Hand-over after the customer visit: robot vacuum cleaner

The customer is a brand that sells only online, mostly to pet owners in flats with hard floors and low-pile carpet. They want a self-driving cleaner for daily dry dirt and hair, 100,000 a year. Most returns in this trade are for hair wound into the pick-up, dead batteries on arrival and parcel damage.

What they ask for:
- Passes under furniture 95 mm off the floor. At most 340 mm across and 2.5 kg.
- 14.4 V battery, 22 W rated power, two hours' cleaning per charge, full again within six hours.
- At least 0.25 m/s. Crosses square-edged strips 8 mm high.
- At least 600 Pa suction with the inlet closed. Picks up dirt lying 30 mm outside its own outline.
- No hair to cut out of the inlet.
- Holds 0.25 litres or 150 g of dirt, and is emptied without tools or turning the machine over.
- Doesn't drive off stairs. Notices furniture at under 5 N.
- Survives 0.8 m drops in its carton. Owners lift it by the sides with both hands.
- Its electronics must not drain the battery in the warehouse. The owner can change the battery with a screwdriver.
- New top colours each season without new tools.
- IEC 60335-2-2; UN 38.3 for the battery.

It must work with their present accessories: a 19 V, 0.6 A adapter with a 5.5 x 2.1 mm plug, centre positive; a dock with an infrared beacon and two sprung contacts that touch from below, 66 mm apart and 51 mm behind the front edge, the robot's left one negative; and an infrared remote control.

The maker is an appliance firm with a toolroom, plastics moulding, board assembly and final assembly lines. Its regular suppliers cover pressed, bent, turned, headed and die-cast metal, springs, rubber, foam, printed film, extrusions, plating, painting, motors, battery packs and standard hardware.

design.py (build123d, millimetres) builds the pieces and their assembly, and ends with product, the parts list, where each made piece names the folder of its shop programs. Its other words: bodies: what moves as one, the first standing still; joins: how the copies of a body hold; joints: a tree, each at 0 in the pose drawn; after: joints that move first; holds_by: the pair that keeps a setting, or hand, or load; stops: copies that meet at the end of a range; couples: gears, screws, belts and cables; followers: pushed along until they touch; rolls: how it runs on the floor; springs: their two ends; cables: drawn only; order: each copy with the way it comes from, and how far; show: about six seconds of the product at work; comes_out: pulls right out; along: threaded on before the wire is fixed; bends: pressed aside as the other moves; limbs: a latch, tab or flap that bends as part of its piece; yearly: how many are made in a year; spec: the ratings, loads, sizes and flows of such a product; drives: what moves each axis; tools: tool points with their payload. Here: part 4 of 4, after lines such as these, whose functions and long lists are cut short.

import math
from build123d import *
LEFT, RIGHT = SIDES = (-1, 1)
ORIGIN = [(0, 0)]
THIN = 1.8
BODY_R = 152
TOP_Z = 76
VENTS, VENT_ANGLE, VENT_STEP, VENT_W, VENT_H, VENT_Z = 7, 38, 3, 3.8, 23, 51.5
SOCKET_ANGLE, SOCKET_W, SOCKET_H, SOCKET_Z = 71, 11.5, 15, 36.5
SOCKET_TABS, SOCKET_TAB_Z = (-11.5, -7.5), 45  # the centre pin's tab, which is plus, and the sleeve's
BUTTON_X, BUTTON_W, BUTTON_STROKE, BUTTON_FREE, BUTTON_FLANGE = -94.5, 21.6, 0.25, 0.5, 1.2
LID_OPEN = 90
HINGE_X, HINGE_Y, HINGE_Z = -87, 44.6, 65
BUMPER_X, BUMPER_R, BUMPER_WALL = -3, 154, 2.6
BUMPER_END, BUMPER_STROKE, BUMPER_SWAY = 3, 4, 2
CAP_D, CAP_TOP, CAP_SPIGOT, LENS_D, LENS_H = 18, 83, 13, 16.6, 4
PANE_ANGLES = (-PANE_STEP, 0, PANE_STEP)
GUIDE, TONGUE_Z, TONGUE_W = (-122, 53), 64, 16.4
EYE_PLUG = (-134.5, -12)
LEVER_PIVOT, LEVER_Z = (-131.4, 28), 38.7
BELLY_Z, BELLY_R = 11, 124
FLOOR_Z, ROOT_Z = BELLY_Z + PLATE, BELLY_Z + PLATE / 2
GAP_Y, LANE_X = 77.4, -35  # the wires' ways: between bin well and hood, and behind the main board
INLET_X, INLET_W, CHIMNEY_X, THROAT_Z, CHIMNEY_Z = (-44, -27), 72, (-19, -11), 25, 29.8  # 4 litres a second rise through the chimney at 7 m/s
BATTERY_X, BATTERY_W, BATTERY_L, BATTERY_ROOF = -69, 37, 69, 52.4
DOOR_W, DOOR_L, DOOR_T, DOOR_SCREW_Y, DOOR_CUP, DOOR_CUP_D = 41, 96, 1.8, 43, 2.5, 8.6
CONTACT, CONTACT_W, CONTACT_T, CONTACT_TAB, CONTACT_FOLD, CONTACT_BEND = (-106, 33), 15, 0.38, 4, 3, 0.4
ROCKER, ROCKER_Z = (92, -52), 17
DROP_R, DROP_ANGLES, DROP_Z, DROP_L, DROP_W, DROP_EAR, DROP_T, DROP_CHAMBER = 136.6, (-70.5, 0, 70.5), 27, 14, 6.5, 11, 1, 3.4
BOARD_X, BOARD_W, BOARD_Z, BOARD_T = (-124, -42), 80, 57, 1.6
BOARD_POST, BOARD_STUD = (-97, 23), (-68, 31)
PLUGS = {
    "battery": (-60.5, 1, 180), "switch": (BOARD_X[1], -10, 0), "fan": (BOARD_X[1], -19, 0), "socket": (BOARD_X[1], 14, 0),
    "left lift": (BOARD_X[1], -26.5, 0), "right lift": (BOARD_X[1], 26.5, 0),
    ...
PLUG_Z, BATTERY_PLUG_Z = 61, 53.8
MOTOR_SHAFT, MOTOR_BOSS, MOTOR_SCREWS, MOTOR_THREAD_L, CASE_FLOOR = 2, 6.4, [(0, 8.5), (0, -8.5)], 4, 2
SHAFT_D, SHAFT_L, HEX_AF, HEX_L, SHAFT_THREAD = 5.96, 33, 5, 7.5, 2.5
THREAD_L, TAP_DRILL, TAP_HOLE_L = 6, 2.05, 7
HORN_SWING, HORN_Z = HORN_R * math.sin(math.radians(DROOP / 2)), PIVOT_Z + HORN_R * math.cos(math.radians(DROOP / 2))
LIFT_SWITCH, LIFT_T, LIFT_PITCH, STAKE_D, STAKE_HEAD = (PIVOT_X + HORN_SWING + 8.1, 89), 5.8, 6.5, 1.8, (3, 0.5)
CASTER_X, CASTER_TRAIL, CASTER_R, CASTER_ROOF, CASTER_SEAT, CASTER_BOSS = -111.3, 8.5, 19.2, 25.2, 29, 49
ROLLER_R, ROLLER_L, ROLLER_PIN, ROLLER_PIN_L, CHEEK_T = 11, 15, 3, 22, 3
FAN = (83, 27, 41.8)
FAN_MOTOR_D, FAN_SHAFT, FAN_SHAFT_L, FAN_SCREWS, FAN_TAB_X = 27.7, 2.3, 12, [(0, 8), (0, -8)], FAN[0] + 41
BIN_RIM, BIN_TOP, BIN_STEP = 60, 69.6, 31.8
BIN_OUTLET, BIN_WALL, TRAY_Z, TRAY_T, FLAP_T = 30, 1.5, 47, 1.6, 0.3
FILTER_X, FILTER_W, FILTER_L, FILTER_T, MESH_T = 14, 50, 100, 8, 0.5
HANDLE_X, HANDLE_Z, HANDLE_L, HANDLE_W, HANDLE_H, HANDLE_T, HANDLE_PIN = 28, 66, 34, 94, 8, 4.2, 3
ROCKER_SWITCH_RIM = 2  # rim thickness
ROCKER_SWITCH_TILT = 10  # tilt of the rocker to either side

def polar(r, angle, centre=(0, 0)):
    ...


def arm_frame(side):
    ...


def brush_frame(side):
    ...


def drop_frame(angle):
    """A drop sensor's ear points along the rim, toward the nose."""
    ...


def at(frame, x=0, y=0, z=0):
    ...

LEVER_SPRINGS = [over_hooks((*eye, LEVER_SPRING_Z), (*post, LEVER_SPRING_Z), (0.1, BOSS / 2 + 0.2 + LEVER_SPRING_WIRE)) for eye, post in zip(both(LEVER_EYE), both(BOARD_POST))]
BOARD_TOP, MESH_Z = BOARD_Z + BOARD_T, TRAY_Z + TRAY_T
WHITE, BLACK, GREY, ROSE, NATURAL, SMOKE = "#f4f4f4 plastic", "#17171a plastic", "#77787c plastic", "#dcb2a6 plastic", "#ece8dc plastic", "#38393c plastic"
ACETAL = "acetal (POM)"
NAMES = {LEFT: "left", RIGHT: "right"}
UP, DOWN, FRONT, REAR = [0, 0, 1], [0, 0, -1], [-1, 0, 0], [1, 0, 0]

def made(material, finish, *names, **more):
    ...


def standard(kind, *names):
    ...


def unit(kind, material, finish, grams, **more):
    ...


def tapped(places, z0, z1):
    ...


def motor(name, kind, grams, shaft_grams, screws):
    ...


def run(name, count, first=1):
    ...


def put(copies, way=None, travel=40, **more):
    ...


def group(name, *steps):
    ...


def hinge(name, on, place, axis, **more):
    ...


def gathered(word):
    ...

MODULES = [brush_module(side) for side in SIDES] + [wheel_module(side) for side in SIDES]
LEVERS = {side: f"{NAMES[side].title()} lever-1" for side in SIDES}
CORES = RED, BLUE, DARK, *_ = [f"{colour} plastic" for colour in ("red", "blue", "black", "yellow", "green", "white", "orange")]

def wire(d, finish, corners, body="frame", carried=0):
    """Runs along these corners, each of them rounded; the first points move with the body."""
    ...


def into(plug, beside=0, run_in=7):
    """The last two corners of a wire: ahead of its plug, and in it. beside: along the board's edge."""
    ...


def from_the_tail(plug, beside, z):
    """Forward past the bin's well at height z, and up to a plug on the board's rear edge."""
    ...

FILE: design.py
def harness():
    wires, (x, y, _) = [], PLUGS["battery"]
    for finish, k in ((RED, 1), (BLUE, 0), (DARK, -1)):  # 105 mm of lead lie in a loop on the pack: it hangs 60 below its door while a finger works the plug
        z, out, front, back = BATTERY_PLUG_Z, 21 - 1.7 * k, BATTERY_X - 15 + 1.7 * k, BATTERY_X - 0.5 - 1.7 * k
        wires.append(wire(1.6, finish, [(-53, -out, BELLY_Z + DOOR_T + BATTERY_W - 1.5), (BATTERY_X, -out, z), (front, -out, z), (front, out, z), (back, out, z), (back, y - 2.5 * k, z), (x + 3, y - 2.5 * k, z)]))
    for way, finish in ((-1, RED), (1, DARK)):
        x, y, z = FAN_TAB_X, FAN[1] + 9 * way, 55 - 0.8 * way
        wires.append(wire(1.3, finish, [(x, y, FAN[2] + 1.3), (x, y, z), (x, -37, z), (64, -GAP_Y, z), *from_the_tail("fan", way, z)]))
        x, z = ROCKER[0] + 3.5 + 3.5 * way, 51.5 - 0.9 * way
        wires.append(wire(1.6, RED, [(x, ROCKER[1], ROCKER_Z + 20), (x, ROCKER[1], z), (58, -GAP_Y, z), *from_the_tail("switch", 1.25 * way, z)]))
        (x, y), z = polar(BODY_R + SOCKET_TABS[way > 0], SOCKET_ANGLE), 54 + 0.8 * way
        wires.append(wire(1.3, finish, [(x, y, SOCKET_TAB_Z), (x, y, z), (53, 124, z), (53, 84, z), (47, GAP_Y, z), *from_the_tail("socket", 1.25 * way, z)]))
    x, y = CONTACT[0] - 6, CONTACT[1]
    wires.append(wire(1.3, DARK, [(x, -y, FLOOR_Z + CONTACT_T), (x, -y, 48), (BOARD_X[0] - 7, PLUGS["dock"][1] - 1.25, 48), *into("dock", -1.25)]))
    x = CONTACT[0] + 6  # behind the caster's boss
    wires.append(wire(1.3, RED, [(x, y, FLOOR_Z + CONTACT_T), (x, y, 49), (x - 4, BOARD_POST[1], 49), (x - 4, PLUGS["dock"][1] + 1.25, 49), (BOARD_X[0] - 7, PLUGS["dock"][1] + 1.25, 49), *into("dock", 1.25)]))
    for k, finish in enumerate(CORES[:3], -1):
        wires.append(wire(0.9, finish, [(-DROP_R, k, DROP_Z + 6), (-DROP_R, k, 47 + k), (BOARD_X[0] - 6 - k, PLUGS["nose drop"][1] - 2 * k, 48 + k), *into("nose drop", -2 * k, 6 + k)]))
    for k, finish in enumerate(CORES, -3):
        x, y = BUMPER_X + EYE_PLUG[0], EYE_PLUG[1] + k
        wires.append(wire(0.7, finish, [(x - 2, y, 55.6), (x + 4.5, y, 55.6 - 0.8 * k), (x + 4.5, PLUGS["bumper"][1] - 2 * k, PLUG_Z - 1.1 * k), into("bumper", -2 * k)[1]], "bumper", 3))
    for side, s in NAMES.items():
        for k, finish in enumerate(CORES[:3], -1):
            x, y, z = at(drop_frame(side * DROP_ANGLES[2]), k, 0, 6)
            corners = [(x, y, z), (x, y, 44 - k), (-76, side * 120, 44 - k), (-100 - k, side * 90, 48 - k)]
            wires.append(wire(0.9, finish, [*corners, *into(f"{s} drop", -2 * side * k, 40 - 2 * k)]))
        for k, finish in enumerate(CORES[:5], -2):
            x, y, z = at(arm_frame(side), 2 * k, -side * 15.5, -35.4)
            wires.append(wire(1.1, finish, [(x, y, z), (x, y, 53), (x, side * 68, 53), *into(f"{s} wheel", 2 * k, 28)], f"{s} suspension", 3))
        for way, finish in ((-1, RED), (1, DARK)):
            wires.append(wire(1.1, RED if way == side else DARK, [at(brush_frame(side), 10.5 * way, 0, -22), *into(f"{s} brush", way, 9 + 5 * way)]))
            x, z = LIFT_SWITCH[0] + 3.6 + 0.7 * way, HORN_Z + 0.6 + 0.6 * way
            wires.append(wire(1, finish, [(x, side * (LIFT_SWITCH[1] - 2.7 + 2.7 * way), z), (x, side * 77, z), (LANE_X + way, side * 68, PLUG_Z), *into(f"{s} lift", -0.625 * side * way, 7 + way)]))
    return wires


product = {
    "name": "Robot vacuum cleaner",
    "yearly": 100000,
    "pieces": {
        **made("ABS", WHITE, "Top shell", "Bumper", "Lid"),
        **made("ABS", BLACK, "Chassis", "Battery door", "Nozzle", "Gear case", "Left gear cover", "Right gear cover", "Wheel",
               "Brush case", "Brush cover", "Scroll", "Scroll cover", "Fan clamp", "Bin handle", "Filter tray", "Drop pod", "Sensor mask"),
        **made("ABS", BLACK, "Left hood", "Right hood", set=True),
        **made("ABS", "#d5d7da paint", "Trim ring"),
        **made("PC", ROSE, "Ring panel", "Lid face", "Button"),
        **made("PC", "#120e0e plastic", "Window", "Drop lens"),
        **made("PC", "clear", "Receiver lens"),
        **made("PC", WHITE, "Receiver cap", "Hinge arm"),
        **made("PC", SMOKE, "Bin", "Bin cover"),
        **made(ACETAL, NATURAL, "Pinion", "Second gear", "Brush gear", "Sleeve"),
        **made(ACETAL, BLACK, "Left lever", "Right lever", "Caster holder"),
        **made("PA6", NATURAL, "First gear", "Wheel gear", "Caster roller", "Impeller", "Shroud"),
        **made("TPU", GREY, "Tyre"),
        **made("TPU", BLACK, "Brush hub"),
        **made("rubber NR", "black rubber", "Band", "Scraper", "Flap"),
        **made("rubber EPDM", "black rubber", "Motor ring"),
        **made("foam", "dark grey foam", "Inlet gasket", "Fan gasket", "Tray seal", "Bin pad"),
        **made("fabric", "white fabric", "Mesh"),
        **made("brass C260", "nickel", "Charging plate", set=True),
        **made("cold-heading steel C10C", "nickel", "Output shaft", threads=tapped(ORIGIN, SHAFT_L, SHAFT_L - THREAD_L)),
        **made("cold-heading steel C10C", "nickel", "Caster stem"),
        **made("stainless steel 304", "stainless steel", "Wheel spring", "Lever spring", "Bumper strip"),
        **made("FR4", "green", "Main board", "Bumper board", "Drop board"),
        **motor("Wheel motor", "brushed DC motor 370, 12 V, 6000 rpm, 1.1 A at stall, with knurled shaft and Hall encoder", 56, 2.5, MOTOR_SCREWS),
        **motor("Brush motor", "brushed DC motor 500, 12 V, 4800 rpm, 0.3 A at stall, with knurled shaft", 44, 0.7, MOTOR_SCREWS),
        **motor("Fan motor", "brushed DC motor 385, 14.4 V, 18000 rpm, 12 W, with knurled shaft", 75, 1.6, FAN_SCREWS),
        "Battery": unit("lithium-ion pack 4S1P 18650, 14.4 V 3100 mAh, with protection board and thermistor", "steel", "#1f5fc8 plastic", 200),
        "Filter": unit("pleated HEPA filter 100 x 50 x 8", "paper", "white", 9),
        "Tuft": unit("tuft of nylon bristles", "PA6", BLACK, 0.5, flexible=True),
        "Push latch": unit("push-push latch 8 x 8, snap-in, 1 mm of overtravel", ACETAL, BLACK, 1),
        "Charging socket": unit("DC barrel socket 5.5 x 2.1, slide-in, 24 V 2.5 A", "pbt", SMOKE, 2.5),
        "Rocker switch": unit("rectangular rocker switch 21 x 15, cut-out 19.2 x 13, 1-pole, 6 A", "pa66", BLACK, 2.8),
        "Rocker": unit("rectangular rocker switch 21 x 15, cut-out 19.2 x 13, 1-pole, 6 A", "pa66", BLACK, 0.9),
        "Lift switch": unit("subminiature microswitch with lever, 13 x 6, 3 A", "pbt", BLACK, 0.5),
        "Lift lever": unit("subminiature microswitch with lever, 13 x 6, 3 A", "stainless steel 301", "stainless steel", 0.1),
        "Tact switch": unit("tactile switch 6 x 6 x 5, surface mount, 1.6 N", "pa6", BLACK, 0.25),
        "Tact plunger": unit("tactile switch 6 x 6 x 5, surface mount, 1.6 N", "pom", GREY, 0.034),
        "Optical gate": unit("slotted photo interrupter ITR9608, 5 mm gap", "PC", BLACK, 0.7),
        "Bush": unit("sintered bronze bush 6 x 10 x 6", "sintered bronze SINT-A50, oil-soaked", "bronze", 1.99),
        "Dust seal": unit("shaft seal ring 6 x 9 x 1.5", "rubber NBR", "black rubber", 0.1),
        **standard("TAPPING 2.9x9.5", "Door screw", "Hood screw", "Brush case screw", "Clamp screw"),
        **standard("TAPPING 2.9x13", "Case screw", "Sleeve screw"),
        **standard("TAPPING 2.2x6.5", "Drop screw", "Nozzle screw", "Brush cover screw", "Scroll screw", "Board screw", "Strip screw"),
        **standard("TAPPING 2.2x9.5", "Gear case screw", "Bumper board screw"),
        **standard("ISO7045 M2.5x5", "Motor screw"), **standard("ISO7045 M2.5x6", "Hub screw"),  # both come with a locking patch on the thread
        **standard("ISO2338 2x20", "Gear pin"), **standard("ISO2338 2x14", "Brush pin"),
        **standard("ORING 3.2x0.7", "Caster ring"),  # springs out above the chassis' boss; the caster pulls out by hand
        "Pivot pin": unit("half-length grooved pin 4 x 10, ISO 8745", "steel", "zinc steel", 0.97),
        "Roller pin": unit("steel pin 3 x 22, one end knurled over 3", "steel", "zinc steel", 1.2),
        "Hinge pin": unit("centre-grooved pin 3 x 18, ISO 8742", "steel", "zinc steel", 0.99),
        "Handle pin": unit("half-length grooved pin 3 x 28, ISO 8745", "steel", "zinc steel", 1.54),
    },
    "bodies": {
        "frame": ["Chassis-1"],
        **{name: copies for module in MODULES for name, copies in module["bodies"].items()},
        "caster": ["Caster holder-1", "Caster stem-1", "Caster ring-1", "Roller pin-1"],
        "caster roller": ["Caster roller-1"],
        "fan": ["Fan motor shaft-1", "Impeller-1", "Shroud-1"],
        "bumper": ["Bumper-1", "Band-1", "Bumper strip-1", "Receiver lens-1", "Receiver cap-1", "Bumper board-1", "Sensor mask-1", *run("Window", 3), *run("Strip screw", 6), *run("Bumper board screw", 4)],
        **{f"{NAMES[side]} lever": [LEVERS[side]] for side in SIDES},
        "button": ["Button-1", "Tact plunger-1"],
        "power switch": ["Rocker-1"],
        "lid": ["Lid-1", "Lid face-1", *run("Hinge arm", 2), *run("Hinge pin", 2)],
        "bin": ["Bin-1", "Flap-1", "Filter tray-1", "Tray seal-1", "Mesh-1", "Filter-1", "Bin cover-1", *run("Bin pad", 2), *run("Handle pin", 2)],
        "handle": ["Bin handle-1"],
    },
    "joins": [
        *gathered("joins"),
        *[[plate, "Chassis-1", "stake"] for plate in run("Charging plate", 2)],
        ["Rocker switch-1", "Chassis-1", "snap"], ["Scraper-1", "Nozzle-1", "glue"], ["Inlet gasket-1", "Chassis-1", "glue"],
        *[[lens, f"Drop pod-{k // 2 + 1}", "glue"] for k, lens in enumerate(run("Drop lens", 6))], *[[foam, "Bin cover-1", "glue"] for foam in run("Bin pad", 2)],
        ["Caster stem-1", "Caster holder-1", "press"], ["Roller pin-1", "Caster holder-1", "press"],
        ["Impeller-1", "Fan motor shaft-1", "press"], ["Shroud-1", "Impeller-1", "weld"], ["Fan gasket-1", "Scroll cover-1", "glue"],
        ["Motor ring-1", "Fan motor-1", "press"], ["Fan clamp-1", "Motor ring-1", "clamp"],
        *[[part, "Main board-1", "solder"] for part in ("Tact switch-1", *run("Optical gate", 2))], ["Button-1", "Tact plunger-1", "rests"],
        *[[part, "Bumper-1", "glue"] for part in ("Band-1", "Receiver lens-1", *run("Window", 3))], ["Receiver cap-1", "Receiver lens-1", "glue"],
        ["Ring panel-1", "Top shell-1", "glue"], ["Trim ring-1", "Top shell-1", "glue"], ["Push latch-1", "Top shell-1", "snap"], ["Lid face-1", "Lid-1", "glue"],
        *[[arm, "Lid-1", "glue"] for arm in run("Hinge arm", 2)], *[[f"Hinge pin-{n}", f"Hinge arm-{n}", "press"] for n in (1, 2)],
        # The bin's cover lies behind the filter and closes flat on the rim, where the suction draws it shut; it has no gasket
        ["Flap-1", "Bin-1", "glue"], ["Tray seal-1", "Filter tray-1", "glue"], ["Bin cover-1", "Bin-1", "snap"], *[[pin, "Bin cover-1", "press"] for pin in run("Handle pin", 2)],
    ],
    "joints": [
        *gathered("joints"),
        hinge("caster", "frame", (CASTER_X, 0, CASTER_SEAT), UP),
        hinge("caster roller", "caster", (CASTER_X + CASTER_TRAIL, 0, ROLLER_R), [0, -1, 0]),
        hinge("fan", "frame", FAN, FRONT),
        # Hit at one side, the bumper also sways and turns by up to 2 mm in its two flared slots, and trips that side's lever first
        {"name": "bumper", "type": "slide", "on": "frame", "moves": "bumper", "at": [GUIDE[0], 0, TONGUE_Z], "axis": REAR, "range": [0, BUMPER_STROKE]},
        *[hinge(f"{NAMES[side]} lever", "frame", (LEVER_PIVOT[0], side * LEVER_PIVOT[1], LEVER_Z), [0, 0, -side], range=[0, 7.5]) for side in SIDES],
        {"name": "button", "type": "slide", "on": "frame", "moves": "button", "at": [BUTTON_X, 0, TOP_Z], "axis": DOWN, "range": [0, BUTTON_STROKE], "holds_by": ["Tact plunger-1", "Tact switch-1"]},
        hinge("power switch", "frame", (*ROCKER, ROCKER_Z - ROCKER_SWITCH_RIM / 2), [0, -1, 0], range=[0, 2 * ROCKER_SWITCH_TILT], holds_by=["Rocker-1", "Rocker switch-1"]),
        # Shut, the latch holds the lid; pressed 1 mm further, it lets go. Open, the lid leans past centre on its stop
        hinge("lid", "frame", (HINGE_X, 0, HINGE_Z), [0, -1, 0], range=[0, LID_OPEN], holds_by="hand"),
        {"name": "bin", "type": "slide", "on": "frame", "moves": "bin", "at": [FILTER_X, 0, FLOOR_Z], "axis": UP, "range": [0, 70], "comes_out": True, "holds_by": "hand", "after": {"lid": LID_OPEN}},
        hinge("handle", "bin", (HANDLE_X, 0, HANDLE_Z), [0, 1, 0], range=[0, 90], holds_by="hand", after={"lid": LID_OPEN}),
    ],
    "limbs": [{"name": "flap", "of": "Flap-1", "box": [[0.3, -INLET_W, -1], [20, INLET_W, 2]], "at": [CHIMNEY_X[0] + 0.3, 0, BIN_STEP + THIN + FLAP_T], "axis": [0, -1, 0], "range": [0, 45]}],
    "stops": [
        *gathered("stops"),
        *[{"joint": "bumper", "at": x, "between": ["Bumper-1", "Sleeve-3"]} for x in (0, BUMPER_STROKE)],
        {"joint": "lid", "at": 0, "between": ["Lid-1", "Push latch-1"]}, {"joint": "lid", "at": LID_OPEN, "between": ["Hinge arm-1", "Top shell-1"]},
        {"joint": "bin", "at": 0, "between": ["Bin-1", "Chassis-1"]},
        *[{"joint": "handle", "at": angle, "between": ["Bin handle-1", "Bin cover-1"]} for angle in (0, 90)],
    ],
    "couples": gathered("couples"),
    "followers": [*gathered("followers"), *[{"joint": f"{NAMES[side]} lever", "between": [LEVERS[side], "Bumper-1"], "toward": -1} for side in SIDES]],
    "bends": [["Tuft-2", "Gear case-1"]],
    "springs": [*gathered("springs"),
                *[{"copy": f"Lever spring-{n}", "from": [f"{NAMES[side]} lever", list(peg)], "to": ["frame", list(post)]} for n, side, (peg, post) in zip((1, 2), SIDES, LEVER_SPRINGS)]],
    "drives": [*gathered("drives"), {"joint": "fan", "by": ["Fan motor-1", "Fan motor shaft-1"], "rated": 0.005, "peak": 0.03, "speed": 90000}],
    # Rails. Pack, 14.4 V, 1.5 A at the rated 22 W, through a 3 A fuse and then the rocker switch (battery and switch leads). Logic, 3.3 V, from a 500 mA regulator:
    # 12 mA asleep, 30 mA at work and 190 mA while the lamps flash. Charge input, 19 V and 0.6 A, from the socket or the plates (socket and dock leads), through diodes.
    # The step-down charger holds 0.6 A and then 16.8 V by itself, and wakes a flat pack with 0.1 A; the controller can only stop it, when the pack is too warm or cold.
    # It feeds the rail behind the rocker: the pack charges only while the controller watches it, and nothing drains it while the rocker is off.
    # Wheel motors: an H-bridge each, on the four channels of one timer, limited to 0.65 A, which is the peak torque; their Hall encoders on 3.3 V, to interrupts (five-wire wheel leads).
    # Fan and brush motors: a low-side switch and a diode each, on a second timer, over one shunt (fan and brush leads). The 12 V motors are pulsed down from the pack's volts.
    # Lift switches (lift leads), optical gates and button (on the board): inputs. A dropped wheel, a drop or the button stops all drives; the rocker cuts them off.
    # An arm that has only levered itself down at an edge sinks back as its drive stops, and the robot goes on; one that stays down means that it has been picked up.
    # Drop sensors (three-wire drop leads), wall sensors and dock receiver (seven-wire bumper lead): analogue inputs. Their lamps and the gates' are pulsed, and dark in sleep and in reset.
    # Two-pin plugs differ by their job, so that none fits where it would do harm: XH at the rocker, SPOX at socket and plates, PH at the motors, PicoBlade at the lift switches.
    # Drop and bumper leads join pin 1 to pin 1, with the red core. The charging socket's centre pin is plus.
    "cables": harness(),
    "tools": [{"on": "Bin-1", "at": [FILTER_X, 0, BIN_STEP], "payload_kg": 0.15}],
    "rolls": {"along": FRONT, "wheels": [["left wheel", "Tyre-1"], ["right wheel", "Tyre-2"], ["caster roller", "Caster roller-1"]]},
    "order": [
        put("Chassis-1"), put(run("Charging plate", 2), DOWN), put(["Rocker switch-1", "Rocker-1"], DOWN),
        *[step for n in (1, 2, 3) for step in (group(f"drop sensor {n}", put(f"Drop pod-{n}"), put(run("Drop lens", 2, 2 * n - 1), DOWN)), put(f"@drop sensor {n}", UP))],
        put(run("Drop board", 3), UP), put(run("Drop screw", 3), UP),
        group("caster", put("Caster holder-1"), put("Caster stem-1", DOWN), put("Caster roller-1", DOWN), put("Roller pin-1", [0, 1, 0]), put("Caster ring-1", UP)),
        put("@caster", DOWN),
        group("nozzle", put("Nozzle-1"), put("Scraper-1", UP)), put("@nozzle", DOWN), put(run("Nozzle screw", 2), DOWN), put("Inlet gasket-1", UP),
        *gathered("order"),
        group("impeller", put("Impeller-1"), put("Shroud-1", FRONT)),
        group("fan", put("Scroll-1"), put(["Fan motor-1", "Fan motor shaft-1"], REAR), put(run("Motor screw", 2, 9), FRONT), put("@impeller", FRONT), put("Scroll cover-1", FRONT),
              put(run("Scroll screw", 3), FRONT), put("Fan gasket-1", FRONT), put("Motor ring-1", REAR)),
        put("@fan", UP, 60), put("Fan clamp-1", UP), put(run("Clamp screw", 2), UP), put("Charging socket-1", UP),
        put(list(LEVERS.values()), UP), put(run("Sleeve", 2), UP), put(run("Sleeve screw", 2), UP), put(run("Lever spring", 2), in_place="threaded"),
        group("main board", put("Main board-1"), put(run("Optical gate", 2), DOWN), put(["Tact switch-1", "Tact plunger-1"], UP)),
        put("@main board", UP), put(run("Board screw", 4), UP),
        group("bumper", put("Bumper-1"), *[put(pane, [*polar(-1, angle), 0]) for pane, angle in zip(run("Window", 3), PANE_ANGLES)], put("Band-1", FRONT), put("Receiver lens-1", UP), put("Receiver cap-1", UP),
              *[put(part, path=[[0, 0, -6], [160, 0, 0]]) for part in ("Sensor mask-1", "Bumper board-1")], put(run("Bumper board screw", 4), DOWN), put("Bumper strip-1", DOWN), put(run("Strip screw", 6), DOWN)),
        put("@bumper", FRONT, 170), put(run("Sleeve", 2, 3), UP), put(run("Sleeve screw", 2, 3), UP), put("Button-1", UP),
        group("bin cover", put("Bin cover-1"), put("Bin handle-1", UP), put("Handle pin-1", [0, -1, 0]), put("Handle pin-2", [0, 1, 0]), put(run("Bin pad", 2), UP)),
        group("tray", put("Filter tray-1"), put("Tray seal-1", DOWN)),
        group("bin", put("Bin-1"), put("Flap-1", UP), put("@tray", UP), put("Mesh-1", UP), put("Filter-1", UP), put("@bin cover", UP)),
        put("@bin", UP, 70),
        group("top", put("Top shell-1"), put("Push latch-1", UP), put("Trim ring-1", UP), put("Ring panel-1", UP), put(run("Hinge arm", 2), DOWN),
              *[put(pin, path=[[0, side * 25, 0], [0, 0, -50]]) for pin, side in zip(run("Hinge pin", 2), SIDES)], put("Lid-1", UP), put("Lid face-1", UP)),
        put("@top", UP, 70), put(run("Case screw", 6), DOWN, 70),
        put("Battery-1", DOWN, 50), put("Battery door-1", DOWN), put(run("Door screw", 2), DOWN),
    ],
    "show": [
        {"move": {"roll": 260, "left brush": 900, "right brush": 900, "fan": 5400}, "seconds": 2, "steady": True},
        {"move": {"bumper": BUMPER_STROKE}, "seconds": 0.3},
        {"move": {"bumper": 0, "roll": 140, "caster": 180, "left brush": 1440, "right brush": 1440, "fan": 8640}, "seconds": 1.2},
        {"move": {"lid": LID_OPEN}, "seconds": 1},
        {"move": {"handle": 90}, "seconds": 0.6},
        {"move": {"bin": 65}, "seconds": 1},
    ],
    "spec": {"size": [None, 2 * BUMPER_R, CAP_TOP], "grams": 2100,
             "volts": 14.4, "watts": 22, "run_hours": 2,
             "flows": [{"of": "air", "in": [sum(INLET_X) / 2, 0, BELLY_Z + 1], "out": [FILTER_X + 10, 0, TRAY_Z - 2], "open": {"flap": 45}},  # from the floor to the mesh
                       {"of": "air", "in": [FILTER_X, 40, MESH_Z + FILTER_T + 2], "out": [*polar(BODY_R - 1.5, VENT_ANGLE), VENT_Z]}]},  # from the filter to the slots
}
